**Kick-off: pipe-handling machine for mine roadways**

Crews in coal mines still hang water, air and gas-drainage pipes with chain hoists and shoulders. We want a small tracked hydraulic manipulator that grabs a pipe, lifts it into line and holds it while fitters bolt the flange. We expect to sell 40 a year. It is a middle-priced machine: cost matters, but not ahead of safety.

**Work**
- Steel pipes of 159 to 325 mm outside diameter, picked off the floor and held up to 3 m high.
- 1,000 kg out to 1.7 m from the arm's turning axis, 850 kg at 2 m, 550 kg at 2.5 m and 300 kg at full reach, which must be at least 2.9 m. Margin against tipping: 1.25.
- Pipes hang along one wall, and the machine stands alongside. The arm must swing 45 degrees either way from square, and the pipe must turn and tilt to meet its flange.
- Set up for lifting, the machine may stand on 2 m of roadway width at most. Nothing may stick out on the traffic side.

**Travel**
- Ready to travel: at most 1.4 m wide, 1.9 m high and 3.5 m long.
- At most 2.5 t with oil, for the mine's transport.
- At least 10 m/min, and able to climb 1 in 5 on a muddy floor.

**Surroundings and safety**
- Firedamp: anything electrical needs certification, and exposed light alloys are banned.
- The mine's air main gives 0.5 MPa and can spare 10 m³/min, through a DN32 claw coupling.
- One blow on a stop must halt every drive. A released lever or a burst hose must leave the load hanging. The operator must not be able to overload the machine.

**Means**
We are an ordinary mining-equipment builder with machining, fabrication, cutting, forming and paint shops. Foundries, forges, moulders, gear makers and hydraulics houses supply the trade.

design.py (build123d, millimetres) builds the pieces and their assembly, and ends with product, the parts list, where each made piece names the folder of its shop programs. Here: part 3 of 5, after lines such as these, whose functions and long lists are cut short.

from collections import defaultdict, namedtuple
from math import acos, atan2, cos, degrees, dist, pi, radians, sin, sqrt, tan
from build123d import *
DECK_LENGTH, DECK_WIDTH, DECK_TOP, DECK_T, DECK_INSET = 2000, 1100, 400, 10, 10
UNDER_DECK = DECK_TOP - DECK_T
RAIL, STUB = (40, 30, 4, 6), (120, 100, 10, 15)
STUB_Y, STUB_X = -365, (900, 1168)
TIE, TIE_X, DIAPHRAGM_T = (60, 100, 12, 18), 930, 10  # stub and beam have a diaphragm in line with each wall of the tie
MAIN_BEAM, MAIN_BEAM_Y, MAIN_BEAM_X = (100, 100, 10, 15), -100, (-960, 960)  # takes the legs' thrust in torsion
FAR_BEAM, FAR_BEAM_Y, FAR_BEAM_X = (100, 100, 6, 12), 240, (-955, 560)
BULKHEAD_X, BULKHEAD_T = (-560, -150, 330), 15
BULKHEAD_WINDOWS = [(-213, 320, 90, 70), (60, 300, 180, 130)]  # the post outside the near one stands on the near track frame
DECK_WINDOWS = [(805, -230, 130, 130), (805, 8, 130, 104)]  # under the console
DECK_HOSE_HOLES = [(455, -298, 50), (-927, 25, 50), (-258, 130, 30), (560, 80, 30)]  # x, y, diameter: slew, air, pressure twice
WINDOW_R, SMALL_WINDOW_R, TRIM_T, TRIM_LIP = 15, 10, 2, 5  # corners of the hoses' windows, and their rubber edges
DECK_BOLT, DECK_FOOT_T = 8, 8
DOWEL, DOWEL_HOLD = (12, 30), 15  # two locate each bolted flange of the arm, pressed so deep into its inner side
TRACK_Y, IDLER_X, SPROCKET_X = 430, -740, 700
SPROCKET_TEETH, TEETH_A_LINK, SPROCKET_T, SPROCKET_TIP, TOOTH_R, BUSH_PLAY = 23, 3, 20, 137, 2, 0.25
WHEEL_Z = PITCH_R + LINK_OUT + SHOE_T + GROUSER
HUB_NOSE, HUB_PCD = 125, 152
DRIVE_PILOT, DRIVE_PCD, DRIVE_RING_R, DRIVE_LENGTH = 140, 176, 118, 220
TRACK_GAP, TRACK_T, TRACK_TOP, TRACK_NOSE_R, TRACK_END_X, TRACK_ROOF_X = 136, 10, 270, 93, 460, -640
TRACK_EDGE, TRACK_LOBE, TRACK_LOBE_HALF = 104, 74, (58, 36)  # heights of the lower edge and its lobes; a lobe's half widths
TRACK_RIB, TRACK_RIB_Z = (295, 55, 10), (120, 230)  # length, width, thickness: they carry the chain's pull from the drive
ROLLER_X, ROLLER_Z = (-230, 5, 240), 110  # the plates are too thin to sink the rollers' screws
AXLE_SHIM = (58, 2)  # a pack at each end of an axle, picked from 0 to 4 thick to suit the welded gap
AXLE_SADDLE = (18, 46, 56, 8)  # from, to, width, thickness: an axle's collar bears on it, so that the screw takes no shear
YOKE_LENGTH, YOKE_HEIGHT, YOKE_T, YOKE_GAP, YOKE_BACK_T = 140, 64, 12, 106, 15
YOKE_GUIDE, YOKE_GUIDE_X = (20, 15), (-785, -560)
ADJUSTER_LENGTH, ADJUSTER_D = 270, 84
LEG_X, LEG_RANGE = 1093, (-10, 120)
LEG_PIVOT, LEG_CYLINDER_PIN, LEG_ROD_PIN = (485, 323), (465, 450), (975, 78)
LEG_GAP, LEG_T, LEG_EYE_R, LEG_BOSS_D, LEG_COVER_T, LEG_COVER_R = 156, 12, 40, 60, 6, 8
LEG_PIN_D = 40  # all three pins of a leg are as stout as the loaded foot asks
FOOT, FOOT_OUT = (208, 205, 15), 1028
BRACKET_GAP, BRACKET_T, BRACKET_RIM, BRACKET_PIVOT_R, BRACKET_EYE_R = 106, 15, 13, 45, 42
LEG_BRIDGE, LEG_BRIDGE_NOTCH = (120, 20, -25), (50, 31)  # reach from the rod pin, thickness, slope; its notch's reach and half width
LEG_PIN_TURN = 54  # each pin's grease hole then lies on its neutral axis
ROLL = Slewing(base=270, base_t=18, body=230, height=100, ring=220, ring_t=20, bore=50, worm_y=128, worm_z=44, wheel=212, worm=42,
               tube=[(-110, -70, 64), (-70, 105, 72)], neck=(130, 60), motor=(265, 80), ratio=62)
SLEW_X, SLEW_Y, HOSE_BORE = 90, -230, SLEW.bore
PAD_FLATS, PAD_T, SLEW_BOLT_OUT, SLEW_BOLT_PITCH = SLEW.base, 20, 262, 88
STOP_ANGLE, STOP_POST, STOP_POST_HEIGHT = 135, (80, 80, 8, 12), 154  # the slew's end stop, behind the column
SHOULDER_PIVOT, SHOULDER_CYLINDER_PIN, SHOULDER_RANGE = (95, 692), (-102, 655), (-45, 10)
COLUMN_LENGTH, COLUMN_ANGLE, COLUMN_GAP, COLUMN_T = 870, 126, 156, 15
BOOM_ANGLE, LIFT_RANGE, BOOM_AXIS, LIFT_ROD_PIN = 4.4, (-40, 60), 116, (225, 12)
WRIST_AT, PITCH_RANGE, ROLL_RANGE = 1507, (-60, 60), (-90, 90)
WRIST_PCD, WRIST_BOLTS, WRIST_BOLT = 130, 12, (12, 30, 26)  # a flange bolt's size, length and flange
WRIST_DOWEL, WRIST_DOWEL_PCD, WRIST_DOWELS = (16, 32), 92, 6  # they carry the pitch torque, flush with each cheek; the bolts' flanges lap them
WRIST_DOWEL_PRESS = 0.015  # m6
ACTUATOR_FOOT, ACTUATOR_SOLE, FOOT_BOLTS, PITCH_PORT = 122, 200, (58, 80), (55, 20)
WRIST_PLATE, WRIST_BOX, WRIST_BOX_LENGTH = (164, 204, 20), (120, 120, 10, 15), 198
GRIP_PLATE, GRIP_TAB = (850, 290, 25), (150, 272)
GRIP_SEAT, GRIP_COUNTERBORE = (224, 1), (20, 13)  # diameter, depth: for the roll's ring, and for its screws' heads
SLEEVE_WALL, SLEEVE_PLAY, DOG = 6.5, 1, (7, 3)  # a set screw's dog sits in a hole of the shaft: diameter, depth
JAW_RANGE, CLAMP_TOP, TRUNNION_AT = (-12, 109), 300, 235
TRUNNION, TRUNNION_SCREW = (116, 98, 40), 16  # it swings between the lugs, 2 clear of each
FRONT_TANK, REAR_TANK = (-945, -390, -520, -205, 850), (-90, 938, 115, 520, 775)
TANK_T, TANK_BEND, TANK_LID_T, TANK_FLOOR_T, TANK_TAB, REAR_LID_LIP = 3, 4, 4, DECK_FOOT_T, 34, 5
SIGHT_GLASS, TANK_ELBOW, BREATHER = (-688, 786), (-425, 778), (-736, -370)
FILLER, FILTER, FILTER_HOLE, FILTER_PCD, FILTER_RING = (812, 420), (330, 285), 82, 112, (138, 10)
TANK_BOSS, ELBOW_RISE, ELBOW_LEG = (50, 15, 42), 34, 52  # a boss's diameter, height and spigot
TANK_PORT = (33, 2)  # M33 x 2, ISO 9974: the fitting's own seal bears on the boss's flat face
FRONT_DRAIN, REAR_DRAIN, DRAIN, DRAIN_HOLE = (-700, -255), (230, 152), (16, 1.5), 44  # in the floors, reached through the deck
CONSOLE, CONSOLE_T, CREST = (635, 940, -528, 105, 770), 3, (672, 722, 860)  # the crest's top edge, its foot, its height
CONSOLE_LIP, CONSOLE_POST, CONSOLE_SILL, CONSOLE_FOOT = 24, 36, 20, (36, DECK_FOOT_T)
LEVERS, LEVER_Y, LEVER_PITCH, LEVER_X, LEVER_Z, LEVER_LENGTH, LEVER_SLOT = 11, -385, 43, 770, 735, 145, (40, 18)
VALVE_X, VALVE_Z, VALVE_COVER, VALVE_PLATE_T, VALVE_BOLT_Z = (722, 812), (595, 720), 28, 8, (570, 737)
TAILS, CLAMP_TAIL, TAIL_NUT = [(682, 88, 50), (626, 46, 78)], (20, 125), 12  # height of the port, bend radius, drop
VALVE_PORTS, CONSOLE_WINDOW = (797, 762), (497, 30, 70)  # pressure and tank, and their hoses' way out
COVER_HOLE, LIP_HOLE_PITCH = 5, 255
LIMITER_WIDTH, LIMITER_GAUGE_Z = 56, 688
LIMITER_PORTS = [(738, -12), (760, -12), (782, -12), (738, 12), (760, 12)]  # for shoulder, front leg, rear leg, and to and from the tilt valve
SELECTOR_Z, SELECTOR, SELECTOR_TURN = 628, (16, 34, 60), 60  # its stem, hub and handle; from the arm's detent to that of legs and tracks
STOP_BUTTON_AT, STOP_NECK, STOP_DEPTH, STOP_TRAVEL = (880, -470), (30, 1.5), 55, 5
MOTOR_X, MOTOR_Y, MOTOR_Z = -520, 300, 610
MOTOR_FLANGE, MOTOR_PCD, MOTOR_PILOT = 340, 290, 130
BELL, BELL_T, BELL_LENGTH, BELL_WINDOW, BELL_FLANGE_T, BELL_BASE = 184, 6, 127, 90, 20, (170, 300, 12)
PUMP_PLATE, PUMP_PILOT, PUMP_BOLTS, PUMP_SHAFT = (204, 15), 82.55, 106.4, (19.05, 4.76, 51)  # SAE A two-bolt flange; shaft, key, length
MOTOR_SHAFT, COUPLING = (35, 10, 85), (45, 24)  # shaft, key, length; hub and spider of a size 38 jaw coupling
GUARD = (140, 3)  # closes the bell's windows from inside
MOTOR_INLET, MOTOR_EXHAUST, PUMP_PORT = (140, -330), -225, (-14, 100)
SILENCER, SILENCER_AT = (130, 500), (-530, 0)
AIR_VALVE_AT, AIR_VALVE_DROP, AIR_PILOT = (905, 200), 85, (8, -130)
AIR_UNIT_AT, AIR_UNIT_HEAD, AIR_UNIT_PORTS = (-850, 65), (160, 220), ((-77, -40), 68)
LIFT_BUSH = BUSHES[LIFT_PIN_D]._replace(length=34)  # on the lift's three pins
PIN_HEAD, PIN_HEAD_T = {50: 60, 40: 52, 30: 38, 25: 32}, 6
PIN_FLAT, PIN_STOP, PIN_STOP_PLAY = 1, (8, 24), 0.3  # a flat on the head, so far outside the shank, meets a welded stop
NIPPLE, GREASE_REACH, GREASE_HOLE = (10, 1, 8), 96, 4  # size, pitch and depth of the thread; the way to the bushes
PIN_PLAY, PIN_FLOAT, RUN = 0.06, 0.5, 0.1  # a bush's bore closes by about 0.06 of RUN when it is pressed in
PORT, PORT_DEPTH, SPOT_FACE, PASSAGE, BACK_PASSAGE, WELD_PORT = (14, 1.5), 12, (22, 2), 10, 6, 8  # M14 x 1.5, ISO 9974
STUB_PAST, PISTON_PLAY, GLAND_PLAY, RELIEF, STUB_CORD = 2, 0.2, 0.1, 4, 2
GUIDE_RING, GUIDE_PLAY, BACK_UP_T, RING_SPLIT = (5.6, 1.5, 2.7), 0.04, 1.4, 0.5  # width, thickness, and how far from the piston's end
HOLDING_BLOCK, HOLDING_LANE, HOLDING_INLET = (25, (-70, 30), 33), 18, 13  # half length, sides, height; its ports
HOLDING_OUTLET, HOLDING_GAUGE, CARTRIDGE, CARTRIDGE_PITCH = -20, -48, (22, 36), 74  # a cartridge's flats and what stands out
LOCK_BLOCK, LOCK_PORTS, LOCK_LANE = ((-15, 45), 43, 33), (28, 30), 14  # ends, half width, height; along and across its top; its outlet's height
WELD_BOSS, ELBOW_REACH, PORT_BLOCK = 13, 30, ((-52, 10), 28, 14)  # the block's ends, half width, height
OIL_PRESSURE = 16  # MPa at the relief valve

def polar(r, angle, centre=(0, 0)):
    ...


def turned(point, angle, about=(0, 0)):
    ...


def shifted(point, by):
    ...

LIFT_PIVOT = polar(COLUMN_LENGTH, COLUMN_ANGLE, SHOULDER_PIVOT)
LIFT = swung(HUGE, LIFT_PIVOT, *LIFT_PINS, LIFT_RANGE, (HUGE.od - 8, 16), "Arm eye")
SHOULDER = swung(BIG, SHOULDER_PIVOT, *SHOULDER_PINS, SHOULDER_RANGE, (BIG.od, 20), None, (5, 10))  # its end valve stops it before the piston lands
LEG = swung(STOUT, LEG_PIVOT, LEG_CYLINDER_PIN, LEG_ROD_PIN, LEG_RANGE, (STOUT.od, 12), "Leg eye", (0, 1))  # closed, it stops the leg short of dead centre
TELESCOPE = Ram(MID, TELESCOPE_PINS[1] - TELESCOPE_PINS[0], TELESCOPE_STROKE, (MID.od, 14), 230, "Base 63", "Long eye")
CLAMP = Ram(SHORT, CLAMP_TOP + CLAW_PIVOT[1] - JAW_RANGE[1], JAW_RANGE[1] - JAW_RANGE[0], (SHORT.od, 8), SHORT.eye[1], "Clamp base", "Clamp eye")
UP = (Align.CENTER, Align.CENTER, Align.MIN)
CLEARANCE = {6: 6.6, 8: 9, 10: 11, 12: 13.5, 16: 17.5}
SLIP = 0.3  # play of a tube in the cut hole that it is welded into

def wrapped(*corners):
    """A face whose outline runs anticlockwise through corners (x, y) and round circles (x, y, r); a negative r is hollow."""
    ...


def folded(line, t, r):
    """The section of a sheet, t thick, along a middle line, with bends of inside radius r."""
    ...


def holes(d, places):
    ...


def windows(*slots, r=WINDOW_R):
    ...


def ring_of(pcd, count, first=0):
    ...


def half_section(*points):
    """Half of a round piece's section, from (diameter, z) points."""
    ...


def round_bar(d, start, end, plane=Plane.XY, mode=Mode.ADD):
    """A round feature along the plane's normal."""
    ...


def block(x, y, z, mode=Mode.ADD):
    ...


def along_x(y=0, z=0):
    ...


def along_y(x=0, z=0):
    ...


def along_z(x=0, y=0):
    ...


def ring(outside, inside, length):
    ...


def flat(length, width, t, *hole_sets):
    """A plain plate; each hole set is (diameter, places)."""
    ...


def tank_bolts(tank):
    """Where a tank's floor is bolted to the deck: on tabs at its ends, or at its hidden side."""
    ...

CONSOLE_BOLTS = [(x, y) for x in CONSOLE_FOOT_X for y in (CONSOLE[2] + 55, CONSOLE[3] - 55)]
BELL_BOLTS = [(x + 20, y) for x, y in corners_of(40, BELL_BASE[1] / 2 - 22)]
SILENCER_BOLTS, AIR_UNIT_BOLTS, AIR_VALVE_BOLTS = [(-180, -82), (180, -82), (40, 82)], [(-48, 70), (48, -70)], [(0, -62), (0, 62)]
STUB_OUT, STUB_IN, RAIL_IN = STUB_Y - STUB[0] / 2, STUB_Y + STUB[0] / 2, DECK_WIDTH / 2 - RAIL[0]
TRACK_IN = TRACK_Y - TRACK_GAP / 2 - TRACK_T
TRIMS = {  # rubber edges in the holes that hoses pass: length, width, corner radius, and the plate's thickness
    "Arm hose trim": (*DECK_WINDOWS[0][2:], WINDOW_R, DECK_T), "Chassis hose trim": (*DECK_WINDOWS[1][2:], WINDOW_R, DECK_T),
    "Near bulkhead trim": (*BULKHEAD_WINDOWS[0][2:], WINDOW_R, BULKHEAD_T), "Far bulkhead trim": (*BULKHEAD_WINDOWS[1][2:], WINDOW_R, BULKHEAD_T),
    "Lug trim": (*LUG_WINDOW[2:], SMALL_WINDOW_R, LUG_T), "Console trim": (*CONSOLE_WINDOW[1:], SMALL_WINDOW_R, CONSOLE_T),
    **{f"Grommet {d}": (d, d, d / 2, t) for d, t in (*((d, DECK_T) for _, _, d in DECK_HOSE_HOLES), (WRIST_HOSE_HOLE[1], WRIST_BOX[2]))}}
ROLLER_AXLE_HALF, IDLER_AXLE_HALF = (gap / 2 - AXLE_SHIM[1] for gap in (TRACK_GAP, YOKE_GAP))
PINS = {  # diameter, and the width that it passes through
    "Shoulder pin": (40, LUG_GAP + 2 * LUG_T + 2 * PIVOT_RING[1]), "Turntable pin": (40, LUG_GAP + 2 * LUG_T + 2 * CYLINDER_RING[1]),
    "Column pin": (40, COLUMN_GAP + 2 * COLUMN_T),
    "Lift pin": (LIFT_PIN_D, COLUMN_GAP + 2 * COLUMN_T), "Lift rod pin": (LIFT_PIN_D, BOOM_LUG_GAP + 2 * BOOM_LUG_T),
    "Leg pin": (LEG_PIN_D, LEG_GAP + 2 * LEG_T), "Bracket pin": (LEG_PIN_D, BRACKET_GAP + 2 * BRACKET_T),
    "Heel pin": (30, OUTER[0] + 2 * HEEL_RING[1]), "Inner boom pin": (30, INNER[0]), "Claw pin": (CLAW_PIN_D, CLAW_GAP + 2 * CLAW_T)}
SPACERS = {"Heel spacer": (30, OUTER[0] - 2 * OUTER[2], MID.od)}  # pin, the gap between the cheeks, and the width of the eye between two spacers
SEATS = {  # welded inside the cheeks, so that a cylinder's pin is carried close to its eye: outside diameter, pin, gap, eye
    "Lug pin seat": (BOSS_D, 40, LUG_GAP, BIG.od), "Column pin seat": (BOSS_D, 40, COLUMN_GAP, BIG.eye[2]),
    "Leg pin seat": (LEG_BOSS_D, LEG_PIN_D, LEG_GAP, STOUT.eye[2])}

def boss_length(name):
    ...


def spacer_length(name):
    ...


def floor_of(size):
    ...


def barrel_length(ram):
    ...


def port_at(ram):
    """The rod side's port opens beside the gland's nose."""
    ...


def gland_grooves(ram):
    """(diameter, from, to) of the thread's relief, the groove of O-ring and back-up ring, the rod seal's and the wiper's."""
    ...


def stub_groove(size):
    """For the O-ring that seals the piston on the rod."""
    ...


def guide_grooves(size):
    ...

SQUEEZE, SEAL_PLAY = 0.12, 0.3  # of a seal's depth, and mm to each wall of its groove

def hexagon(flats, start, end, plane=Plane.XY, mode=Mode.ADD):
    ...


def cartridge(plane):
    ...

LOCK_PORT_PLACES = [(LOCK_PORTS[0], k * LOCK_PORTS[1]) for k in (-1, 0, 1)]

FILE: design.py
def make_drain_plug():
    with BuildPart() as plug:
        round_bar(DRAIN[0], -TANK_FLOOR_T, 0)
        round_bar(DRAIN[0] + 6, 0, 3)
        hexagon(17, 3, 11)
    return plug.part


def tank_plan(x0, x1, y0, y1):
    r = TANK_BEND + TANK_T
    return wrapped((x0 + r, y0 + r, r), (x1 - r, y0 + r, r), (x1 - r, y1 - r, r), (x0 + r, y1 - r, r))


def tank_floor(tank):
    x0, x1, y0, y1, _ = tank
    with BuildPart() as floor:
        with BuildSketch():
            add(tank_plan(x0 - TANK_TAB, x1 + TANK_TAB, y0 - 3, y1 + 3) if tank is REAR_TANK else tank_plan(x0 - TANK_TAB, x1 + 3, y0 - 3,
                    y1 + TANK_TAB))
            holes(CLEARANCE[DECK_BOLT], tank_bolts(tank))
            holes(DRAIN[0], [REAR_DRAIN if tank is REAR_TANK else FRONT_DRAIN])
        extrude(amount=TANK_FLOOR_T)
    return floor.part


def make_front_tank_floor():
    return tank_floor(FRONT_TANK)


def make_rear_tank_floor():
    return tank_floor(REAR_TANK)


def make_front_tank_lid():
    with BuildPart() as lid:
        with BuildSketch():
            add(tank_plan(*FRONT_TANK[:4]))
            holes(TANK_BOSS[2] + SLIP, [BREATHER])
        extrude(amount=TANK_LID_T)
    return lid.part


FILTER_SCREWS = ring_of(FILTER_PCD, 2, 90)


def make_rear_tank_lid():
    with BuildPart() as lid:
        with BuildSketch():
            add(tank_plan(*REAR_TANK[:4]))
            offset(amount=REAR_LID_LIP)
            holes(FILTER_HOLE, [FILLER, FILTER])
        extrude(amount=TANK_LID_T)
    return lid.part


def make_filter_ring():
    """Welded on the lid inside and out, so that its threads don't open into the tank."""
    with BuildPart() as part:
        with BuildSketch():
            Circle(FILTER_RING[0] / 2)
            holes(FILTER_HOLE, [(0, 0)])
            holes(6, FILTER_SCREWS)
        extrude(amount=FILTER_RING[1])
    return part.part


def make_baffle():
    # Keeps returning oil from the strainer, and lets the tank drain through a notch at its foot
    with BuildPart() as baffle:
        add(flat(REAR_TANK[3] - REAR_TANK[2] - 2 * TANK_T, 240, TANK_T, (50, [(-120, -70)])))
        round_bar(40, 0, TANK_T, along_z(-160, -120), Mode.SUBTRACT)
    return baffle.part


def make_tank_boss():
    od, height, spigot = TANK_BOSS
    with BuildPart() as part:
        revolve(half_section((TANK_PORT[0], -TANK_T), (spigot, -TANK_T), (spigot, 0), (od, 0), (od, height - 1), (od - 2, height),
                             (TANK_PORT[0], height)), Axis.Z)
    return part.part


def make_sight_glass():
    with BuildPart() as glass:
        revolve(half_section((22, -12), (TANK_PORT[0], -12), (TANK_PORT[0], 0), (62, 0), (62, 5), (58, 7), (46, 7), (44, 4), (0, 4), (0, 0),
                             (22, 0)), Axis.Z)
    return glass.part


def make_breather():
    with BuildPart() as breather:
        revolve(half_section((16, -12), (TANK_PORT[0], -12), (TANK_PORT[0], 0), (42, 0), (42, 6), (28, 6), (28, 14), (36, 16), (36, 36), (32, 39),
                             (0, 39), (0, 20), (16, 20)), Axis.Z)
    return breather.part

def tank_elbow(strainer=0, capped=False, cock=False):
    """A straight stud, and on it a bend with a swivel nut: it leaves z = 0 upward and turns 60 degrees toward -x."""
    x, z = polar(ELBOW_LEG, 150, (0, ELBOW_RISE))
    end = Plane((x, 0, z), x_dir=(0, 1, 0), z_dir=(cos(radians(150)), 0, sin(radians(150))))
    with BuildPart() as elbow:
        with BuildLine(Plane.XZ):
            FilletPolyline((0, -12), (0, ELBOW_RISE), polar(ELBOW_LEG, 150, (0, ELBOW_RISE)), radius=40)
        with BuildSketch(Plane.XY.offset(-12)):
            Circle(15)
            Circle(11, mode=Mode.SUBTRACT)
        sweep()
        round_bar(TANK_PORT[0], -12, 9)
        hexagon(41, 0, 6)
        hexagon(41, 8, 17)
        round_bar(22, -12, 17, mode=Mode.SUBTRACT)
        if capped:
            round_bar(31, -6, 2, end)
        if cock:
            round_bar(42, -26, -4, end)
            with Locations(end * Pos(-25, 0, 15)):
                Box(12, 14, 70)  # handle
            round_bar(22, -26, 0, end, Mode.SUBTRACT)
        if strainer:
            revolve(half_section((0, -strainer), (30, -strainer), (30, -12), (22, -12), (22, 3 - strainer), (0, 3 - strainer)), Axis.Z)
    return elbow.part


def make_tank_elbow():
    return tank_elbow()


def make_tank_cock():
    return tank_elbow(cock=True)


def make_capped_elbow():
    return tank_elbow(capped=True)


def make_strainer():
    return tank_elbow(150)


def make_filler():
    with BuildPart() as filler:
        revolve(half_section((74, -4), (FILTER_HOLE - 1, -4), (FILTER_HOLE - 1, 0), (104, 0), (104, 4), (84, 4), (84, 22), (118, 22), (118, 34),
                             (108, 42), (0, 44), (0, 30), (74, 30)), Axis.Z)
    return filler.part


def make_return_filter():
    with BuildPart() as unit:
        with BuildSketch():
            add(wrapped((0, -FILTER_PCD / 2, 12), (0, 0, 48), (0, FILTER_PCD / 2, 12), (0, 0, 48)))
            holes(CLEARANCE[6], FILTER_SCREWS)
        extrude(amount=8)
        revolve(half_section((0, -190), (76, -190), (80, -186), (80, 0), (84, 0), (84, 24), (64, 36), (0, 36)), Axis.Z)
        round_bar(26, 0, 110, along_x(0, 22))
    return unit.part


CONSOLE_WIDTH = CONSOLE[3] - CONSOLE[2] - 2 * CONSOLE_T
LEVER_YS = [LEVER_Y + k * LEVER_PITCH for k in range(LEVERS)]
VALVE_Y = (LEVER_YS[0] - LEVER_PITCH / 2 - VALVE_COVER, LEVER_YS[-1] + LEVER_PITCH / 2 + VALVE_COVER)
VALVE_BOLTS = [(y, z) for y in (VALVE_Y[0] + VALVE_COVER / 2, LEVER_YS[-1] - LEVER_PITCH / 2) for z in VALVE_BOLT_Z]  # clear of the post
LIMITER_Y, LIMITER_FACE = VALVE_Y[0] - LIMITER_WIDTH / 2, VALVE_X[1] - PORT_DEPTH - 2
DESK_LINE = [(CONSOLE[0], CREST[2] - CONSOLE_T / 2), (CREST[0] - 1, CREST[2] - CONSOLE_T / 2), (CREST[1] - 1, CONSOLE[4] - CONSOLE_T / 2),
             (CONSOLE[1] - CONSOLE_T / 2, CONSOLE[4] - CONSOLE_T / 2), (CONSOLE[1] - CONSOLE_T / 2, CONSOLE[4] - CONSOLE_LIP)]


def make_console_side():
    x0, x1, _, _, top = CONSOLE
    with BuildPart() as side:
        extrude(wrapped((x0, DECK_TOP), (x1, DECK_TOP), (x1, top), (CREST[1], top), (CREST[0], CREST[2]), (x0, CREST[2])), CONSOLE_T, dir=(0, 0, 1))
    return side.part


def make_console_front():
    height, (z, *size) = CREST[2] - CONSOLE_T - DECK_TOP, CONSOLE_WINDOW
    with BuildPart() as front:
        with BuildSketch():
            Rectangle(CONSOLE_WIDTH, height)
            windows((VALVE_Y[1] - VALVE_COVER / 2 - (CONSOLE[2] + CONSOLE[3]) / 2, z - DECK_TOP - height / 2, *size), r=SMALL_WINDOW_R)
        extrude(amount=CONSOLE_T)
    return front.part


def make_console_desk():
    """Its z runs from the far side to the near side."""
    with BuildPart() as desk:
        extrude(folded(DESK_LINE, CONSOLE_T, TANK_BEND), CONSOLE_WIDTH, dir=(0, 0, 1))
        with BuildSketch(Plane.XZ.offset(-CONSOLE[4])):
            with Locations(*((LEVER_X, CONSOLE[3] - CONSOLE_T - y) for y in LEVER_YS)):
                SlotOverall(*LEVER_SLOT)
            with Locations((STOP_BUTTON_AT[0], CONSOLE[3] - CONSOLE_T - STOP_BUTTON_AT[1])):
                Circle(STOP_NECK[0] / 2 + 0.25)
        extrude(amount=2 * CONSOLE_T, both=True, mode=Mode.SUBTRACT)
        for k in (-1, 0, 1):
            lip = along_x(CONSOLE[4] - CONSOLE_LIP + 8, CONSOLE_WIDTH / 2 + k * LIP_HOLE_PITCH)
            round_bar(COVER_HOLE, CONSOLE[1] - CONSOLE_T, CONSOLE[1], lip, Mode.SUBTRACT)
    return desk.part


def make_console_post():
    height = CONSOLE[4] - CONSOLE_LIP - DECK_TOP
    return flat(CONSOLE_POST, height, CONSOLE_T, (COVER_HOLE, [(0, k * (height / 2 - 20)) for k in (-1, 0, 1)]))


def make_console_sill():
    return flat(CONSOLE_WIDTH - CONSOLE_POST, CONSOLE_SILL, CONSOLE_T)


def make_console_foot():
    """One lies outside each end, so that its bolts are driven from above."""
    width, t = CONSOLE_FOOT
    middle = (CONSOLE[2] + CONSOLE[3]) / 2
    return flat(width, CONSOLE[3] - CONSOLE[2], t, (CLEARANCE[DECK_BOLT], [(0, y - middle) for _, y in CONSOLE_BOLTS[:2]]))


def make_valve_plate():
    y0, y1, low, high = CONSOLE[2] + CONSOLE_T, CONSOLE[3] - CONSOLE_T, VALVE_BOLT_Z[0] - 20, VALVE_BOLT_Z[1] + 20
    with BuildPart() as plate:
        with BuildSketch():
            add(wrapped((y0, low), (y1, low), (y1, high), (y0, high)))
            holes(8, VALVE_BOLTS)
        extrude(amount=VALVE_PLATE_T)
    return plate.part


def make_valve():
    """Eleven spool sections between an inlet cover with the relief valve and an end cover."""
    (x0, x1), (low, high) = VALVE_X, VALVE_Z
    with BuildPart() as section:
        block((x0, x1), (1.5 - LEVER_PITCH / 2, LEVER_PITCH / 2 - 1.5), VALVE_Z)
        block((LEVER_X - 18, LEVER_X + 18), (-14, 14), (high, LEVER_Z + 8))  # lever cap
        round_bar(28, low - 36, low, along_z(LEVER_X))  # spring cap
        round_bar(20.2, -6.1, 6.1, along_y(LEVER_X, LEVER_Z), Mode.SUBTRACT)
        for z, _, _ in TAILS:
            round_bar(PORT[0], x1 - PORT_DEPTH, x1, along_x(0, z), Mode.SUBTRACT)
    with BuildPart() as valve:
        block((x0, x1 - PORT_DEPTH - 2), VALVE_Y, (low + 4, high - 4))
        with Locations(*((0, y) for y in LEVER_YS)):
            add(section.part)
        for y, z in VALVE_BOLTS:
            block((x0, x0 + 12), (y - VALVE_COVER / 2, y + VALVE_COVER / 2), (z - 12, low + 5) if z < low else (high - 5, z + 12))
            round_bar(CLEARANCE[8], x0, x0 + 12, along_x(y, z), Mode.SUBTRACT)
        block((x0, x1), (VALVE_Y[1] - VALVE_COVER, VALVE_Y[1]), (low + 4, high - 4))
        for x in VALVE_PORTS:
            round_bar(24, low - 10, low + 4, along_z(x, VALVE_Y[1] - VALVE_COVER / 2))
        add(moment_limiter())
    return valve.part


def moment_limiter():
    """The bank's overload and selector section, with a sealed adjuster for each setting, its sensing ports and the load gauge."""
    (x0, _), (low, high) = VALVE_X, VALVE_Z
    with BuildPart() as limiter:
        block((x0, LIMITER_FACE), (VALVE_Y[0] - LIMITER_WIDTH, VALVE_Y[0]), (low + 4, high - 4))
        for x, y in ((-24, -13), (0, 13), (24, -13)):
            cartridge(along_z((x0 + LIMITER_FACE) / 2 + x, LIMITER_Y + y).offset(high - 4))
        for x, y in LIMITER_PORTS:
            hexagon(14, low - 10, low + 4, along_z(x, LIMITER_Y + y))
        dial = along_x(LIMITER_Y, LIMITER_GAUGE_Z).offset(LIMITER_FACE)
        hexagon(14, 0, 14, dial)
        round_bar(50, 14, 42, dial)
        round_bar(45, 40, 42, dial, Mode.SUBTRACT)
        round_bar(SELECTOR[0] + RUN, LIMITER_FACE - 21, LIMITER_FACE, along_x(LIMITER_Y, SELECTOR_Z), Mode.SUBTRACT)
    return limiter.part


def make_selector():
    """Its handle points along x."""
    stem, hub, handle = SELECTOR
    with BuildPart() as selector:
        round_bar(stem, -20, 2)
        round_bar(hub, 2, 36)
        round_bar(12, 0, handle, along_x(0, 26))
    return selector.part


def make_stop_valve():
    """A latching pilot valve; its shoulder lies on z = 0."""
    with BuildPart() as valve:
        revolve(half_section((0, -STOP_DEPTH), (STOP_NECK[0] - 3, -STOP_DEPTH), (STOP_NECK[0] - 3, -16), (STOP_NECK[0], -16), (STOP_NECK[0], 0), (40, 0),
                             (40, 4), (28, 9), (16.2, 9), (16.2, -10), (0, -10)), Axis.Z)
    return valve.part


def make_stop_button():
    with BuildPart() as button:
        foot, head = STOP_TRAVEL - 10, 9 + STOP_TRAVEL
        revolve(half_section((0, foot), (16, foot), (16, head), (44, head), (44, head + 6), (34, head + 11), (0, head + 13)), Axis.Z)
    return button.part


def make_stop_nut():
    with BuildPart() as nut:
        hexagon(36, 0, 6)
        round_bar(STOP_NECK[0], 0, 6, mode=Mode.SUBTRACT)
    return nut.part


def make_lever():
    with BuildPart() as lever:
        round_bar(20, -6, 6, along_y())
        revolve(half_section((0, 0), (9, 0), (9, LEVER_LENGTH - 60), (13, LEVER_LENGTH - 50), (14, LEVER_LENGTH - 3), (10, LEVER_LENGTH),
                             (0, LEVER_LENGTH)), Axis.Z)
    return lever.part


# ---------------------------------------------------------------- power unit; z runs from the motor toward the pump, y upward
BELL_LINE = [(BELL / 2, BELL / 2 - BELL_T / 2), (BELL_T / 2 - BELL / 2, BELL / 2 - BELL_T / 2), (BELL_T / 2 - BELL / 2, BELL_T - BELL / 2)]
BELL_BEND, PUMP_AT = 8, BELL_FLANGE_T + BELL_LENGTH + PUMP_PLATE[1]


def make_bell_flange():
    foot = DECK_TOP + BELL_BASE[2] - MOTOR_Z
    with BuildPart() as flange:
        with BuildSketch():
            add(wrapped((0, 0, MOTOR_FLANGE / 2), (20 - BELL_BASE[1] / 2, foot), (BELL_BASE[1] / 2 - 20, foot)))
            holes(MOTOR_PILOT + 0.05, [(0, 0)])
            holes(CLEARANCE[12], ring_of(MOTOR_PCD, 4))
        extrude(amount=BELL_FLANGE_T)
    return flange.part


def make_bell_base():
    return flat(*BELL_BASE, (CLEARANCE[DECK_BOLT], BELL_BOLTS))


def make_bell_half():
    with BuildPart() as half:
        extrude(folded(BELL_LINE, BELL_T, BELL_BEND), BELL_LENGTH, dir=(0, 0, 1))
        round_bar(BELL_WINDOW, -BELL, 0, along_x(0, BELL_LENGTH / 2), Mode.SUBTRACT)
    return half.part


def make_coupling_guard():
    return ring(GUARD[0], GUARD[0] - 2 * GUARD[1], BELL_LENGTH)


def make_pump_plate():
    return flat(PUMP_PLATE[0], *PUMP_PLATE, (PUMP_PILOT + 0.05, [(0, 0)]), (10, ring_of(PUMP_BOLTS, 2)))


def make_air_motor():
    """Five cylinders round a crankcase, with the rotary valve and its inlet behind."""
    with BuildPart() as motor:
        revolve(half_section((0, -360), (110, -360), (130, -345), (130, -215), (210, -200), (240, -170), (240, -60), (270, -45), (MOTOR_FLANGE, -38),
                             (MOTOR_FLANGE, 0), (MOTOR_PILOT, 0), (MOTOR_PILOT, 8), (0, 8)), Axis.Z)
        for k in range(5):
            way = Plane((0, 0, -112), x_dir=(0, 0, 1), z_dir=(*polar(1, 73 + 72 * k), 0))
            round_bar(96, 100, 172, way)
            round_bar(112, 160, 182, way)
            round_bar(84, 182, 196, way)
            with Locations(way * Pos(-62, 0, 135)):
                Box(40, 44, 80)  # air passage to the head
        round_bar(56, 40, 150, along_y(0, -315))
        round_bar(66, -375, -285, along_z(0, MOTOR_INLET[0]))
        round_bar(46, -40, 0, along_x(*MOTOR_INLET))
        round_bar(50, -95, -40, along_x(0, MOTOR_EXHAUST))
        round_bar(35.2, -100, 8, mode=Mode.SUBTRACT)
        for x, y in ring_of(MOTOR_PCD, 4):
            round_bar(12, -24, 0, along_z(x, y), Mode.SUBTRACT)
    return motor.part


def keyed_shaft(d, ends, key, key_ends):
    with BuildPart() as part:
        round_bar(d, *ends)
        block((-key / 2, key / 2), (0, d / 2 + key * 0.3), key_ends)
    return part.part


def make_motor_shaft():
    d, key, end = MOTOR_SHAFT
    return keyed_shaft(d, (-99, end), key, (end - COUPLING[0], end))


def make_pump_shaft():
    d, key, length = PUMP_SHAFT
    return keyed_shaft(d, (PUMP_AT - length, PUMP_AT + 90), key, (PUMP_AT - length, PUMP_AT - 13))


def make_coupling():
    (hub, spider), (d, key, middle) = COUPLING, MOTOR_SHAFT
    start, end = middle - hub, middle + spider + hub
    with BuildPart() as coupling:
        revolve(half_section((0, start), (66, start), (66, middle - 8), (80, middle - 8), (80, middle + spider + 8), (66, middle + spider + 8), (66, end),
                             (0, end)), Axis.Z)
        add(keyed_shaft(d, (0, middle + 1), key, (0, middle + 1)), mode=Mode.SUBTRACT)
        add(keyed_shaft(PUMP_SHAFT[0], (end - hub, end), PUMP_SHAFT[1], (end - hub, end)), mode=Mode.SUBTRACT)
    return coupling.part


def make_pump():
    with BuildPart() as pump:
        with BuildSketch(Plane.XY.offset(PUMP_AT)):
            add(wrapped((-PUMP_BOLTS / 2, 0, 13), (0, 0, 48), (PUMP_BOLTS / 2, 0, 13), (0, 0, 48)))
            holes(CLEARANCE[10], ring_of(PUMP_BOLTS, 2))
        extrude(amount=12)
        with BuildSketch(Plane.XY.offset(PUMP_AT + 12)):
            with Locations((0, -14)):
                RectangleRounded(76, 116, 30)
        extrude(amount=105)
        round_bar(PUMP_PILOT, PUMP_AT - 6, PUMP_AT)
        round_bar(28, -60, 60, along_x(PUMP_PORT[0], PUMP_AT + PUMP_PORT[1]))  # pressure and suction ports
        round_bar(19.2, PUMP_AT - 6, PUMP_AT + 91, mode=Mode.SUBTRACT)
    return pump.part


def make_silencer():
    d, length = SILENCER
    axis = along_x(0, d / 2 + 8)
    with BuildPart() as silencer:
        round_bar(d, -length / 2, length / 2, axis)
        fillet(silencer.edges().filter_by(GeomType.CIRCLE), 12)
        inlet = (MOTOR_X + MOTOR_EXHAUST - SILENCER_AT[0], MOTOR_Z - DECK_TOP)
        round_bar(44, 0, length / 2 + 8, axis)
        round_bar(50, d / 2, inlet[1] + 28, along_z(inlet[0]))
        round_bar(46, 0, 45, along_y(*inlet))
        with BuildSketch():
            RectangleRounded(length - 70, 196, 10)
            holes(CLEARANCE[DECK_BOLT], SILENCER_BOLTS)
        extrude(amount=8)
        for x in (-120, 120):
            block((x - 15, x + 15), (-40, 40), (8, 30))
    return silencer.part


def make_air_unit():
    # Filter, regulator with its gauge, and lubricator on a stand
    with BuildPart() as unit:
        with BuildSketch():
            RectangleRounded(124, 200, 10)
            holes(CLEARANCE[DECK_BOLT], AIR_UNIT_BOLTS)
            holes(66, [AIR_UNIT_PORTS[0]])
        extrude(amount=8)
        (low, high), (inlet, bowl) = AIR_UNIT_HEAD, AIR_UNIT_PORTS
        block((-4, 4), (-90, 90), (8, low))
        block((-34, 34), (-105, 105), AIR_UNIT_HEAD)
        block((inlet[0] - 24, 0), (inlet[1] - 24, inlet[1] + 24), (low, high - 8))
        for y in (-bowl, bowl):
            round_bar(60, 50, low, along_z(0, y))
        round_bar(48, high, high + 55)
        round_bar(50, -56, -34, along_x(20, (low + high) / 2))
    return unit.part


def make_air_valve():
    """Shut-off valve with a claw coupling, held open by the air in its pilot head; it hangs under z = 0."""
    axis = along_x(0, -AIR_VALVE_DROP)
    with BuildPart() as valve:
        with BuildSketch(Plane.XY.offset(-12)):
            RectangleRounded(44, 150, 8)
            holes(CLEARANCE[DECK_BOLT], AIR_VALVE_BOLTS)
        extrude(amount=12)
        block((-15, 15), (-15, 15), (-70, -12))
        for d, start, end in ((46, -60, -30), (64, -30, 30), (46, 30, 55), (70, 70, 95)):
            round_bar(d, start, end, axis)
        with BuildSketch(axis.offset(50)):
            RegularPolygon(32, 6, major_radius=False)
        extrude(amount=20)
        round_bar(16, -46, 0, along_y(0, -AIR_VALVE_DROP))
        block((-100, 10), (-50, -45), (-95, -75))  # handle
        round_bar(56, -AIR_VALVE_DROP - 20, AIR_PILOT[1] - 16)  # pilot head
        for x in (-AIR_PILOT[0], AIR_PILOT[0]):
            round_bar(11, -36, 0, along_y(x, AIR_PILOT[1]))
        round_bar(32, -60, 95, axis, Mode.SUBTRACT)
        round_bar(54, 80, 95, axis, Mode.SUBTRACT)
    return valve.part


# ---------------------------------------------------------------- standard screws and nuts
FLATS = {8: 13, 12: 18, 16: 24, 20: 30, 36: 55}


def hex_bolt(d, length):
    with BuildPart() as bolt:
        with BuildSketch():
            RegularPolygon(FLATS[d] / 2, 6, major_radius=False)
        extrude(amount={8: 5.3, 12: 7.5, 16: 10}[d])
        round_bar(d, -length, 0)
    return bolt.part


def socket_screw(d, length, head, key):
    """head: its outline from the shank upward, as (diameter, z)."""
    with BuildPart() as screw:
        revolve(half_section((0, -length), (d - 1.2, -length), (d, 0.6 - length), *head, (0, head[-1][1])), Axis.Z)
        with BuildSketch(Plane.XY.offset(head[-1][1])):
            RegularPolygon(key / 2, 6, major_radius=False)
        extrude(amount=-0.45 * d, mode=Mode.SUBTRACT)
    return screw.part


def cap_screw(d, length):
    head, key = {6: (10, 5), 8: (13, 6), 10: (16, 8), 12: (18, 10), 16: (24, 14)}[d]
    return socket_screw(d, length, [(d, 0), (head, 0), (head, 0.9 * d), (head - 0.18 * d, d)], key)


def sunk_screw(d, length):
    return socket_screw(d, length, [(d, -0.62 * d), (2.24 * d, 0)], {8: 5, 12: 8}[d])


def set_screw(d, length):
    return socket_screw(d, length, [(d, 0)], d / 2)


DOG_SCREW = 9  # its threaded length


def make_shaft_screw():
    """A set screw with a dog; z = 0 is its top."""
    with BuildPart() as part:
        add(set_screw(NIPPLE[0], DOG_SCREW))
        round_bar(DOG[0], -DOG_SCREW - DOG[1] - 1, -DOG_SCREW)
    return part.part


def make_wrist_bolt():
    d, length, flange = WRIST_BOLT
    with BuildPart() as bolt:
        revolve(half_section((0, -length), (d, -length), (d, 0), (flange, 0), (flange, 1.8), (15, 4), (0, 4)), Axis.Z)
        hexagon(16, 1, 11.5)
    return bolt.part


def make_dowel():
    d, length = DOWEL
    with BuildPart() as part:
        Cylinder(d / 2, length, align=UP)
        chamfer(part.edges().filter_by(GeomType.CIRCLE), d / 10)
    return part.part


def make_wrist_dowel():
    """Its outer end has a thread for the puller."""
    d, length = WRIST_DOWEL
    with BuildPart() as part:
        revolve(half_section((0, 0), (d - 1, 0), (d + WRIST_DOWEL_PRESS, 2), (d + WRIST_DOWEL_PRESS, length), (d / 2, length),
                             (d / 2, length - 12), (0, length - 12)), Axis.Z)
    return part.part


def piston_nut(size):
    """Its locking crown is at z = 0."""
    with BuildPart() as nut:
        with BuildSketch(Plane.XY.offset(size.nut / 4)):
            RegularPolygon(FLATS[size.stub[0]] / 2, 6, major_radius=False)
        extrude(amount=0.75 * size.nut)
        round_bar(FLATS[size.stub[0]] - 1, 0, size.nut / 4)
        round_bar(size.stub[0], 0, size.nut, mode=Mode.SUBTRACT)
    return nut.part


# ---------------------------------------------------------------- where every copy goes, what it is joined to, and in what order
PLACES, BODIES = defaultdict(list), defaultdict(list)
JOINS, JOINTS, STOPS, LOOPS, COUPLES, FOLLOWERS, DRIVES, GROUPS = [], [], [], [], [], [], [], []
X, Y, Z, FLIP = Vector(1, 0, 0), Vector(0, 1, 0), Vector(0, 0, 1), Rot(180, 0, 0)


def facing(origin, z, x):
    return Location(Plane(origin, x_dir=x, z_dir=z))


def side_view(x, y=0):
    """A frame whose x points to the working side, y up, and z to the idler end."""
    return facing((x, y, 0), -X, -Y)


WORLD, ARM = Location(), side_view(SLEW_X, SLEW_Y)
COLUMN = ARM * Location(SHOULDER_PIVOT, COLUMN_ANGLE)
BOOM = ARM * Location(LIFT_PIVOT, BOOM_ANGLE)
ROLL_AT = WRIST_AT + ACTUATOR_FOOT + 2 * WRIST_PLATE[2] + WRIST_BOX_LENGTH
GRIP_AT = ROLL_AT + ROLL.height + GRIP_PLATE[2] - GRIP_SEAT[1]
GRIP = BOOM * Pos(GRIP_AT, BOOM_AXIS)
POWER = facing((MOTOR_X, MOTOR_Y, MOTOR_Z), X, Y)


def on_boom(s):
    return BOOM * facing((s, BOOM_AXIS, 0), X, -Z)


def layer(frame, a, b):
    return frame * Pos(0, 0, min(a, b))


def point(frame, *at):
    return [round(v, 3) for v in (frame * Pos(*at)).position] if at else [round(v, 3) for v in frame.position]


def way(frame, v):
    return [round(c, 5) for c in ((frame * Pos(Vector(v).normalized())).position - frame.position)]


def copy(piece, place, body="frame"):
    PLACES[piece].append(place)
    BODIES[body].append(f"{piece}-{len(PLACES[piece])}")
    return BODIES[body][-1]


def put(copies, frame=None, side=Z, travel=60, **joins):
    """A step of assembly; weld=[...] or press=[...] names what the copies are joined to."""
    copies = [copies] if isinstance(copies, str) else list(copies)
    JOINS.extend([a, b, how] for how, others in joins.items() for a in copies for b in others)
    return {"put": copies, "from": way(frame, side), "travel": travel} if frame else {"put": copies}


def put_along(name, frame, *moves):
    """A step for a copy that leaves its place by several straight moves, each given in the frame."""
    return {"put": [name], "path": [[round(c, 2) for c in (frame * Pos(move)).position - frame.position] for move in moves]}


def group(name, steps):
    GROUPS.append({"group": name, "steps": steps})
    return "@" + name


def screws(piece, frames, body="frame", travel=45, locked_in=None):
    """locked_in: the copy that they are set into with medium thread locker."""
    return put([copy(piece, frame, body) for frame in frames], frames[0], Z, travel, glue=[locked_in] if locked_in else [])


def edged(name, frames, body="frame"):
    return put([copy(name, frame, body) for frame in frames], frames[0], Z, TRIMS[name][3] + 2 * TRIM_T + 1)


def joint(name, on, moves, frame, axis=Z, kind="hinge", span=None, **more):
    JOINTS.append({"name": name, "type": kind, "on": on, "moves": moves, "at": point(frame), "axis": way(frame, axis),
                   **({"range": list(span)} if span else {}), **more})


def drive(name, by, rated, peak, speed, brake=True):
    # Only the tracks have a true brake: elsewhere holding valves or a self-locking worm keep the load
    DRIVES.append({"joint": name, "by": by, "rated": round(rated), "peak": round(peak), "speed": speed, "brake": brake})


def pinned(name, frame, body="frame", aside=None):
    """aside: the move that brings the pin into line with its hole, where that line is blocked."""
    d, width = PINS[name]
    cap, the_pin = frame * Pos(0, 0, -width / 2 - PIN_FLOAT) * FLIP, copy(name, frame, body)
    return [put_along(the_pin, frame, Z * (width + PIN_HEAD_T + 5), aside) if aside else put(the_pin, frame, Z, width + 5),
            put(copy(f"Pin cap {d}", cap, body), cap, Z, 20),
            screws("Cap screw", [cap * Pos(0, 0, PIN_HEAD_T)], body, 25, the_pin),
            screws("Grease nipple", [frame * Pos(0, 0, width / 2 + PIN_HEAD_T)], body, 10)]


def stopped(name, frame, cheek, body="frame"):
    """Welds on the stop that keeps a pin from turning."""
    d, width = PINS[name]
    return put(copy("Pin stop", frame * Pos(d / 2 + PIN_FLAT + PIN_STOP_PLAY + PIN_STOP[0] / 2, 0, width / 2), body), frame, Z, 15, weld=[cheek])


def dowelled(frame, places, host, body="frame"):
    """Two dowels pressed into the face at the frame's z = 0."""
    return put([copy("Dowel", frame * Pos(*p, -DOWEL_HOLD), body) for p in places], frame, Z, DOWEL_HOLD + 5, press=[host])


def bushed(d, frame, width, host, body="frame", lift=False):
    piece, travel = ("Lift bush", LIFT_BUSH.length + 6) if lift else (f"Bush {d}", 30)
    return [put(copy(piece, end, body), end, -Z, travel, press=[host]) for end in (frame * Pos(0, 0, -width / 2),
            frame * FLIP * Pos(0, 0, -width / 2))]


def spaced(name, frame, side, travel, body="frame"):
    half, length = SPACERS[name][1] / 2 - 0.25, spacer_length(name)
    return put([copy(name, frame * Pos(0, 0, z), body) for z in (-half, half - length)], frame, side, travel)


def seated(name, frame, k, cheek, body):
    """A cheek with its pin seat, welded aside."""
    half = SEATS[name][2] / 2
    return group(f"{cheek} with seat", [put(cheek), put(copy(name, layer(frame, k * half, k * (half - spacer_length(name))), body), frame, Z * -k, 20,
                                                        weld=[cheek])])


def lined(cheek, piece, face, t, body="frame"):
    """A cheek that lies above the frame's z = 0, with a saddle welded under it."""
    return group(f"{cheek} with saddle", [put(cheek), put(copy(piece, face * Pos(0, 0, -t), body), face, -Z, 20, weld=[cheek])])


def between(frame, a, b, hand=1):
    """z from a to b, x along the pins; y points to the right of that line, or with hand -1 to the left."""
    return frame * facing((*a, 0), (b[0] - a[0], b[1] - a[1], 0), (0, 0, hand))


def cylinder(name, kind, ram, frame, length, fixed, moving, clock=0):
    """Builds a cylinder on the bench; gives its group, its barrel and its rod."""
    s, bore = ram.size, ram.size.bore
    floor, pin_frame = frame * Pos(0, 0, floor_of(s) + length - ram.closed), facing((0, 0, 0), X, Z)
    tube_frame = frame * Pos(0, 0, s.base[1]) * Rot(0, 0, clock)
    mouth, piston_frame = tube_frame * Pos(0, 0, barrel_length(ram)), floor * Pos(0, 0, STUB_PAST + s.nut)
    eye_frame = frame * Pos(0, 0, length) * pin_frame
    _, o_groove, seal_groove, wiper_groove = gland_grooves(ram)
    the_gland = copy(f"{kind} gland", mouth, fixed)
    gland_group = group(f"{name} gland", [
        put(the_gland),
        put(copy(f"Rod seal {s.rod}", mouth * Pos(0, 0, seal_groove[1] + SEAL_PLAY), fixed), frame, -Z, s.gland[2] + 5),
        put(copy(f"Wiper {s.rod}", mouth * Pos(0, 0, wiper_groove[1] + SEAL_PLAY), fixed), frame, Z, 15),
        put(copy(f"Back-up ring {bore}", mouth * Pos(0, 0, o_groove[2] - BACK_UP_T), fixed), frame, -Z, 30),
        put(copy(f"Gland ring {bore}", mouth * Pos(0, 0, (sum(o_groove[1:]) - BACK_UP_T) / 2), fixed), frame, -Z, 30)])
    piston_group = group(f"{name} piston", [
        put(copy(f"Piston {bore}", piston_frame, moving)),
        put(copy(f"Piston seal {bore}", piston_frame, moving), frame, Z, 30),
        *(put(copy(f"Guide ring {bore}", piston_frame * Pos(0, 0, z + 0.1), moving), frame, side, 15)
          for (_, z, _), side in zip(guide_grooves(s), (-Z, Z))),
        put(copy(f"Stub ring {s.stub[0]}", piston_frame * Pos(0, 0, sum(stub_groove(s)[1:]) / 2), moving), frame, Z, 15)])
    eye_face = eye_frame * Pos(0, 0, -s.eye[2] / 2)
    the_rod = copy(f"{kind} rod", floor, moving)
    the_eye = copy(ram.eye, eye_face, moving) if ram.eye else the_rod
    fixing = "glue" if ram is CLAMP else "weld"  # the clamp's eye is screwed against the rod's shoulder with strong thread locker
    eye_steps = [put(the_eye, frame, Z, 25, **{fixing: [the_rod]})] if ram.eye else []
    rod_group = group(f"{name} rod", [
        put(the_rod), *eye_steps, *bushed(s.pin, eye_frame, s.eye[2], the_eye, moving, ram is LIFT), put(gland_group, frame, -Z, ram.stroke + 180),
        put(piston_group, frame, -Z, 80), put(copy(f"Piston nut {s.stub[0]}", floor * Pos(0, 0, STUB_PAST), moving), frame, -Z, 30)])
    the_barrel, the_base = copy(f"{kind} barrel", tube_frame, fixed), copy(ram.base, frame, fixed)
    port = tube_frame * facing((0, s.od / 2, port_at(ram)), Y, -Z if ram is CLAMP else Z)
    fitting = {CLAMP: "Weld port", LIFT: "Port block", TELESCOPE: "Socket elbow"}.get(ram, "Weld elbow")
    steps = [put(the_barrel), put(copy(fitting, port, fixed), port, Z, 10, weld=[the_barrel])]
    if ram is CLAMP:
        steps.append(put(copy("Trunnion", frame * Pos(0, 0, CLAMP_TOP - TRUNNION_AT - TRUNNION[2] / 2), fixed), frame, -Z, 90, weld=[the_barrel]))
    # Trunnion and port block lie over the piston's path: those barrels are honed at this point, while both their ends are open
    steps.append(put(the_base, frame, -Z, 20, weld=[the_barrel]))
    if s.port:
        steps += bushed(s.pin, frame * pin_frame, s.od, the_base, fixed, ram is LIFT)
    JOINS.append([the_gland, the_barrel, "glue"])  # medium thread locker
    steps.append(put(rod_group, frame, Z, barrel_length(ram) + 5))
    if ram is CLAMP:
        steps += [screws("Clamp valve", [port * Pos(0, 0, WELD_BOSS)], fixed, 15),
                  screws("Clamp tail", [frame * facing((0, 0, 0), -Z, -Y)], fixed, 15)]
    elif ram is TELESCOPE:
        steps.append(screws("Heel valve", [frame * facing((0, s.port[1], -s.base[0]), -Z, Y)], fixed, 15))
    else:
        seat = frame * facing((0, s.od / 2 - SPOT_FACE[1], s.port[0]), Y, X if ram is SHOULDER else Z)
        steps.append(screws("Lock valve" if ram is LEG else "Holding valve", [seat], fixed, 15))
        if ram is LEG:
            left, middle, right = (seat * Pos(*p, LOCK_BLOCK[2]) for p in LOCK_PORT_PLACES)
            steps += [screws("Hose end", [left, right], fixed, 15), screws("Isolator", [middle], fixed, 15)]
        elif ram is SHOULDER:
            steps.append(screws("Isolator", [seat * facing((-HOLDING_BLOCK[0], HOLDING_GAUGE, HOLDING_LANE), -X, Y)], fixed, 15))
    return group(f"{name} cylinder", steps), the_barrel, the_rod

def push(size, pressure=OIL_PRESSURE, pulling=False):
    return pressure * pi / 4 * (size.bore ** 2 - pulling * size.rod ** 2)


def swing(name, kind, ram, frame, pivot, pins, span, on, moves, speed, clock=0, pulling=False):
    """A hinge with the cylinder that drives it."""
    line, length = between(frame, *pins, 1 if ram is LIFT else -1), dist(*pins)
    built, the_barrel, the_rod = cylinder(name, kind, ram, line, length, f"{name} barrel", f"{name} rod", clock)
    joint(name, on, moves, frame * Pos(*pivot), span=span)
    heading = lambda angle: degrees(atan2(*shifted(turned(pins[1], angle, pivot), (-pins[0][0], -pins[0][1]))[::-1]))
    sway = [heading(angle) - heading(0) for angle in range(span[0], span[1] + 1)]
    joint(f"{name} barrel", on, f"{name} barrel", frame * Pos(*pins[0]), span=(round(min(sway)) - 2, round(max(sway)) + 2))
    landings = (round(ram.closed - length, 2), round(ram.closed + ram.stroke - length, 2))
    joint(f"{name} stroke", f"{name} barrel", f"{name} rod", line, kind="slide",
          span=sorted(stroke(pivot, pins, end) for end in span) if ram is SHOULDER else landings)
    LOOPS.append({"between": [f"{name} rod", moves], "at": point(frame, *pins[1]), "axis": way(frame, Z)})
    drive(f"{name} stroke", [the_barrel, the_rod], push(ram.size, OIL_PRESSURE, pulling), push(ram.size, ram.size.hold, pulling), speed)
    return built


def stroke(pivot, pins, angle):
    """How far a cylinder runs out when its link swings through this angle."""
    return round(dist(pins[0], turned(pins[1], angle, pivot)) - dist(*pins), 1)


def slewing(name, unit, frame, on, moves, span, rated, peak, speed):
    kind = name.split()[-1].capitalize()
    parts = [copy(f"{kind} housing", frame, on), copy(f"{kind} ring", frame, moves), copy(f"{kind} worm", frame, f"{name} worm"),
             copy(f"{kind} motor", frame, on)]
    joint(name, on, moves, frame, span=span)
    joint(f"{name} worm", on, f"{name} worm", frame * Pos(0, unit.worm_y, unit.worm_z), X)
    COUPLES.append({"follows": f"{name} worm", "drive": name, "ratio": unit.ratio, "between": [parts[2], parts[1]], "unit": True})
    drive(name, [parts[3], parts[2]], rated, peak, speed)
    return parts


def weld_chassis():
    """Welded upside down on the deck plate."""
    lengthwise = lambda x, y, section: facing((x, y, UNDER_DECK - section[1] / 2), X, Y)
    crosswise = lambda x, y, section: facing((x, y, UNDER_DECK - section[1] / 2), Y, -X)
    deck, ends = copy("Deck", Pos(0, 0, UNDER_DECK)), (-1, 1)
    rails = [copy("Side rail", lengthwise(-DECK_LENGTH / 2, side * (RAIL_IN + RAIL[0] / 2), RAIL)) for side in ends]
    beams = [copy("Main beam", lengthwise(MAIN_BEAM_X[0], MAIN_BEAM_Y, MAIN_BEAM)), copy("Far beam", lengthwise(FAR_BEAM_X[0], FAR_BEAM_Y, FAR_BEAM))]

    def closed(piece, host, y, section, end, mouth):
        """The two diaphragms behind a tie, welded in from the tube's nearer end, the deeper one first."""
        walls = [end * (TIE_X + k * (TIE[0] - DIAPHRAGM_T) / 2) - DIAPHRAGM_T / 2 for k in (-mouth, mouth)]
        return [put(copy(piece, lengthwise(x, y, section)), WORLD, X * end * mouth, TIE[0] + 5, weld=[host]) for x in walls]

    main = group("main beam", [put(beams[0]), *(step for end in ends for step in closed("Beam diaphragm", beams[0], MAIN_BEAM_Y, MAIN_BEAM, end, 1))])
    JOINS.append([beams[0], deck, "weld"])
    steps = [put(deck), put(main, WORLD, -Z), put([*rails, beams[1]], WORLD, -Z, weld=[deck])]
    centre = Pos(SLEW_X, SLEW_Y, DECK_TOP)
    pad, post = copy("Slew pad", centre), copy("Stop post", centre * Rot(0, 0, STOP_ANGLE) * Pos((PAD_FLATS + STOP_POST[0]) / 2, 0))
    steps += [put(pad, WORLD, weld=[deck]), put(post, WORLD, weld=[deck, pad]),
              put(copy("Stop arm", centre * Rot(0, 0, STOP_ANGLE) * Pos(0, 0, STOP_POST_HEIGHT)), WORLD, weld=[post])]
    for end in ends:
        stub, rail_x = copy("Stub", lengthwise(min(end * x for x in STUB_X), STUB_Y, STUB)), end * (DECK_LENGTH - RAIL[0]) / 2
        leg = side_view(end * LEG_X)
        brackets = [copy("Leg bracket", layer(leg, k * BRACKET_GAP / 2, k * (BRACKET_GAP / 2 + BRACKET_T))) for k in (end, -end)]
        # Each leg's mount is welded and line-bored as a small unit, before it goes on the deck
        mount = group(f"leg mount {end}", [
            put(stub), *closed("Stub diaphragm", stub, STUB_Y, STUB, end, -1), *(put(bracket, WORLD, X * end, 150, weld=[stub]) for bracket in brackets),
            put(copy("Leg boss", leg * Pos(*LEG_PIVOT)), WORLD, X * end, 150, weld=brackets),
            stopped("Bracket pin", leg * Location(LEG_CYLINDER_PIN, LEG_PIN_TURN), brackets[end < 0])])
        JOINS.append([stub, deck, "weld"])
        steps += [put(mount, WORLD, X * end, 130), put(copy("Tie", crosswise(end * TIE_X, STUB_IN, TIE)), WORLD, -Z, 110, weld=[stub, beams[0]]),
                  put(copy("End rail", crosswise(rail_x, STUB_IN, RAIL)), WORLD, -Z, 110, weld=[deck]),
                  put(copy("Corner rail", crosswise(rail_x, -RAIL_IN, RAIL)), WORLD, -Z, 110, weld=[deck])]
    bulkheads = [copy("Bulkhead", facing((x, 0, 0), X, Y)) for x in BULKHEAD_X]
    steps.append(put(bulkheads, WORLD, -Z, 110, weld=[deck, beams[0], beams[1]]))
    for out in (1, -1):
        frame, half = track_view(out), TRACK_GAP / 2
        inner, outer = (copy(piece, layer(frame, k * half, k * (half + TRACK_T))) for piece, k in (("Track inner", -out), ("Track outer", out)))
        guides = lambda k: [copy("Yoke guide", frame * facing((YOKE_GUIDE_X[0], WHEEL_Z + up * (YOKE_HEIGHT + YOKE_GUIDE[1] + 1) / 2,
                                                               k * (half - YOKE_GUIDE[0] / 2)), X, Z)) for up in ends]
        walls = [copy(piece, frame * facing((x, (TRACK_TOP + TRACK_EDGE) / 2, 0), X, -Z))
                 for piece, x in (("Track wall", ADJUSTER_X + ADJUSTER_LENGTH), ("Track end", TRACK_END_X - TRACK_T))]
        saddles = lambda k: [copy("Axle saddle", layer(frame * Location((x, ROLLER_Z), 90), k * half, k * (half - AXLE_SADDLE[3]))) for x in ROLLER_X]
        outer_group = group(f"outer side {out}", [put(outer), put(guides(out) + saddles(out), frame, Z * -out, weld=[outer])])
        JOINS.extend([wall, outer, "weld"] for wall in walls)
        JOINS.extend([inner, bulkhead, "weld"] for bulkhead in bulkheads)
        roof = copy("Track roof", frame * facing(((TRACK_ROOF_X + TRACK_END_X) / 2, TRACK_TOP, 0), Y, X))
        ribs = [copy("Track rib", facing((BULKHEAD_X[2] + BULKHEAD_T, -out * TRACK_IN, z - out * TRACK_RIB[2] / 2), Z * out, X)) for z in TRACK_RIB_Z]
        built = group(f"track frame {out}", [put(inner), put(ribs, frame, Z * -out, weld=[inner]),
                                             put(guides(-out) + saddles(-out), frame, Z * out, weld=[inner]),
                                             put(walls, frame, Z * out, weld=[inner]),
                                             put(outer_group, frame, Z * out), put(roof, frame, Y, weld=[inner, outer])])
        steps.append(put(built, frame, Z * out, 220))
    for k, end in enumerate(ends):
        steps += bushed(LEG_PIN_D, side_view(end * LEG_X) * Pos(*LEG_PIVOT), boss_length("Leg boss"), f"Leg boss-{k + 1}")
    steps += [edged(name, [Pos(x, y, UNDER_DECK)]) for name, (x, y, _, _) in zip(("Arm hose trim", "Chassis hose trim"), DECK_WINDOWS)]
    steps += [edged(f"Grommet {d}", [Pos(x, y, UNDER_DECK)]) for x, y, d in DECK_HOSE_HOLES]
    return steps + [edged(f"{name} bulkhead trim", [facing((x, y, z), X, Y) for x in BULKHEAD_X]) for name,
                    (y, z, _, _) in zip(("Near", "Far"), BULKHEAD_WINDOWS)]


ADJUSTER_X = IDLER_X + YOKE_LENGTH + YOKE_BACK_T


def track_view(out):
    """x along the track, y up, z toward the working side; out is 1 for the near track and -1 for the far one."""
    return facing((0, -out * TRACK_Y, 0), -Y, X)


def fit_track(name, out):
    frame = track_view(out)
    nose, hub = frame * Pos(IDLER_X, WHEEL_Z), frame * Pos(SPROCKET_X, WHEEL_Z) * Rot(90 - 90 * out, 0, 0)
    forward = lambda x: frame * facing((x, WHEEL_Z, 0), X, -Z)
    back, idler = copy("Yoke back", forward(IDLER_X + YOKE_LENGTH)), copy("Idler", nose, f"{name} idler")
    faces = [nose * turn * Pos(0, 0, YOKE_GAP / 2) for turn in (WORLD, FLIP)]
    arms = [copy("Yoke arm", face) for face in faces]
    JOINS.extend([arm, back, "weld"] for arm in arms)
    saddled = [lined(arm, "Axle saddle", face, AXLE_SADDLE[3]) for arm, face in zip(arms, faces)]
    yoke = group(f"{name} yoke", [
        put(back), *(put(arm, frame, -X) for arm in saddled), put(copy("Adjuster", forward(ADJUSTER_X)), frame, X),
        screws("Adjuster bolt", [forward(IDLER_X + YOKE_LENGTH) * FLIP]), put([idler, copy("Idler axle", nose)], frame, -X, 200),
        put(cheeks("Axle shim", nose, 2 * IDLER_AXLE_HALF, AXLE_SHIM[1], "frame"), frame, -X, 130),
        *(screws("Idler screw", [face * Pos(0, 0, YOKE_T)]) for face in faces)])
    steps = [{"put": [yoke], "path": [[-232, 0, 0], [0, 0, -25], [-330, 0, 0]]},
             screws("Adjuster bolt", [forward(ADJUSTER_X + ADJUSTER_LENGTH + TRACK_T)], travel=36)]
    for k, x in enumerate(ROLLER_X, 1):
        at, body = frame * Pos(x, ROLLER_Z), f"{name} roller {k}"
        steps += [put([copy("Roller", at, body), copy("Roller axle", at)], frame, -Y, 90),
                  put(cheeks("Axle shim", at, 2 * ROLLER_AXLE_HALF, AXLE_SHIM[1], "frame"), frame, -Y, 90),
                  *(screws("Roller bolt", [at * turn * Pos(0, 0, TRACK_GAP / 2 + TRACK_T)]) for turn in (WORLD, FLIP))]
        joint(body, "frame", body, at)
    motor, wheel_hub, sprocket = copy("Travel motor", hub), copy("Travel hub", hub, f"{name} sprocket"), copy("Sprocket",
            hub * Pos(0, 0, -SPROCKET_T / 2), f"{name} sprocket")
    chain = copy("Track chain", frame * Pos(0, WHEEL_Z))
    steps += [put([motor, wheel_hub], hub, Z, 310), screws("Travel bolt", [hub * Pos(*p, -TRACK_GAP / 2 - TRACK_T) * FLIP for p in ring_of(DRIVE_PCD,
            6)], travel=170),
              put(sprocket, hub, Z, 110), screws("Sprocket screw", [hub * Pos(*p, SPROCKET_T / 2) for p in ring_of(HUB_PCD, 6)], f"{name} sprocket"),
              {"put": [chain], "in_place": "wound"}]
    joint(f"{name} track", "frame", f"{name} sprocket", frame * Pos(SPROCKET_X, WHEEL_Z))
    joint(f"{name} idler", "frame", f"{name} idler", nose)
    COUPLES.append({"follows": f"{name} idler", "drive": f"{name} track", "between": [idler, sprocket], "belt": chain})
    drive(f"{name} track", [motor, wheel_hub], 1280, 1500, 100)
    return steps


def fit_leg(name, end):
    frame, half = side_view(end * LEG_X), LEG_GAP / 2
    top, pivot, low = (frame * Location(at, LEG_PIN_TURN) for at in (LEG_CYLINDER_PIN, LEG_PIVOT, LEG_ROD_PIN))
    foot, cover = copy("Foot", frame * facing((FOOT_OUT, 0, 0), Y, X), name), copy("Leg cover", layer(frame, -half, half), name)
    sides = cheeks("Leg side", frame, LEG_GAP, LEG_T, name)
    bridge = copy("Leg bridge", frame * Location(LEG_ROD_PIN, LEG_BRIDGE[2]) * facing((0, -LEG_BRIDGE[1] / 2, 0), Y, X), name)
    halves = [put(seated("Leg pin seat", low, k, side, name), frame, Z * k, 80) for k, side in zip((-1, 1), sides)]
    JOINS.extend([bridge, other, "weld"] for other in BODIES[name] if other.startswith(("Leg side", "Leg pin seat")))
    leg = group(name, [put(bridge), *halves, put(cover, frame, X + Y, weld=sides), put(foot, frame, -Y, weld=[*sides, cover]),
                       *(stopped("Leg pin", at, sides[1], name) for at in (pivot, low))])
    built = swing(name, "Leg", LEG, frame, LEG_PIVOT, (LEG_CYLINDER_PIN, LEG_ROD_PIN), LEG_RANGE, "frame", name, 60, clock=-90)
    return [put(built, frame, X + Y, 120), *pinned("Bracket pin", top), put(leg, frame, X, 330),
            *(step for at in (pivot, low) for step in pinned("Leg pin", at, name, Vector(polar(150, -LEG_PIN_TURN))))]


def cheeks(piece, frame, gap, t, body):
    return [copy(piece, layer(frame, k * gap / 2, k * (gap / 2 + t)), body) for k in (-1, 1)]
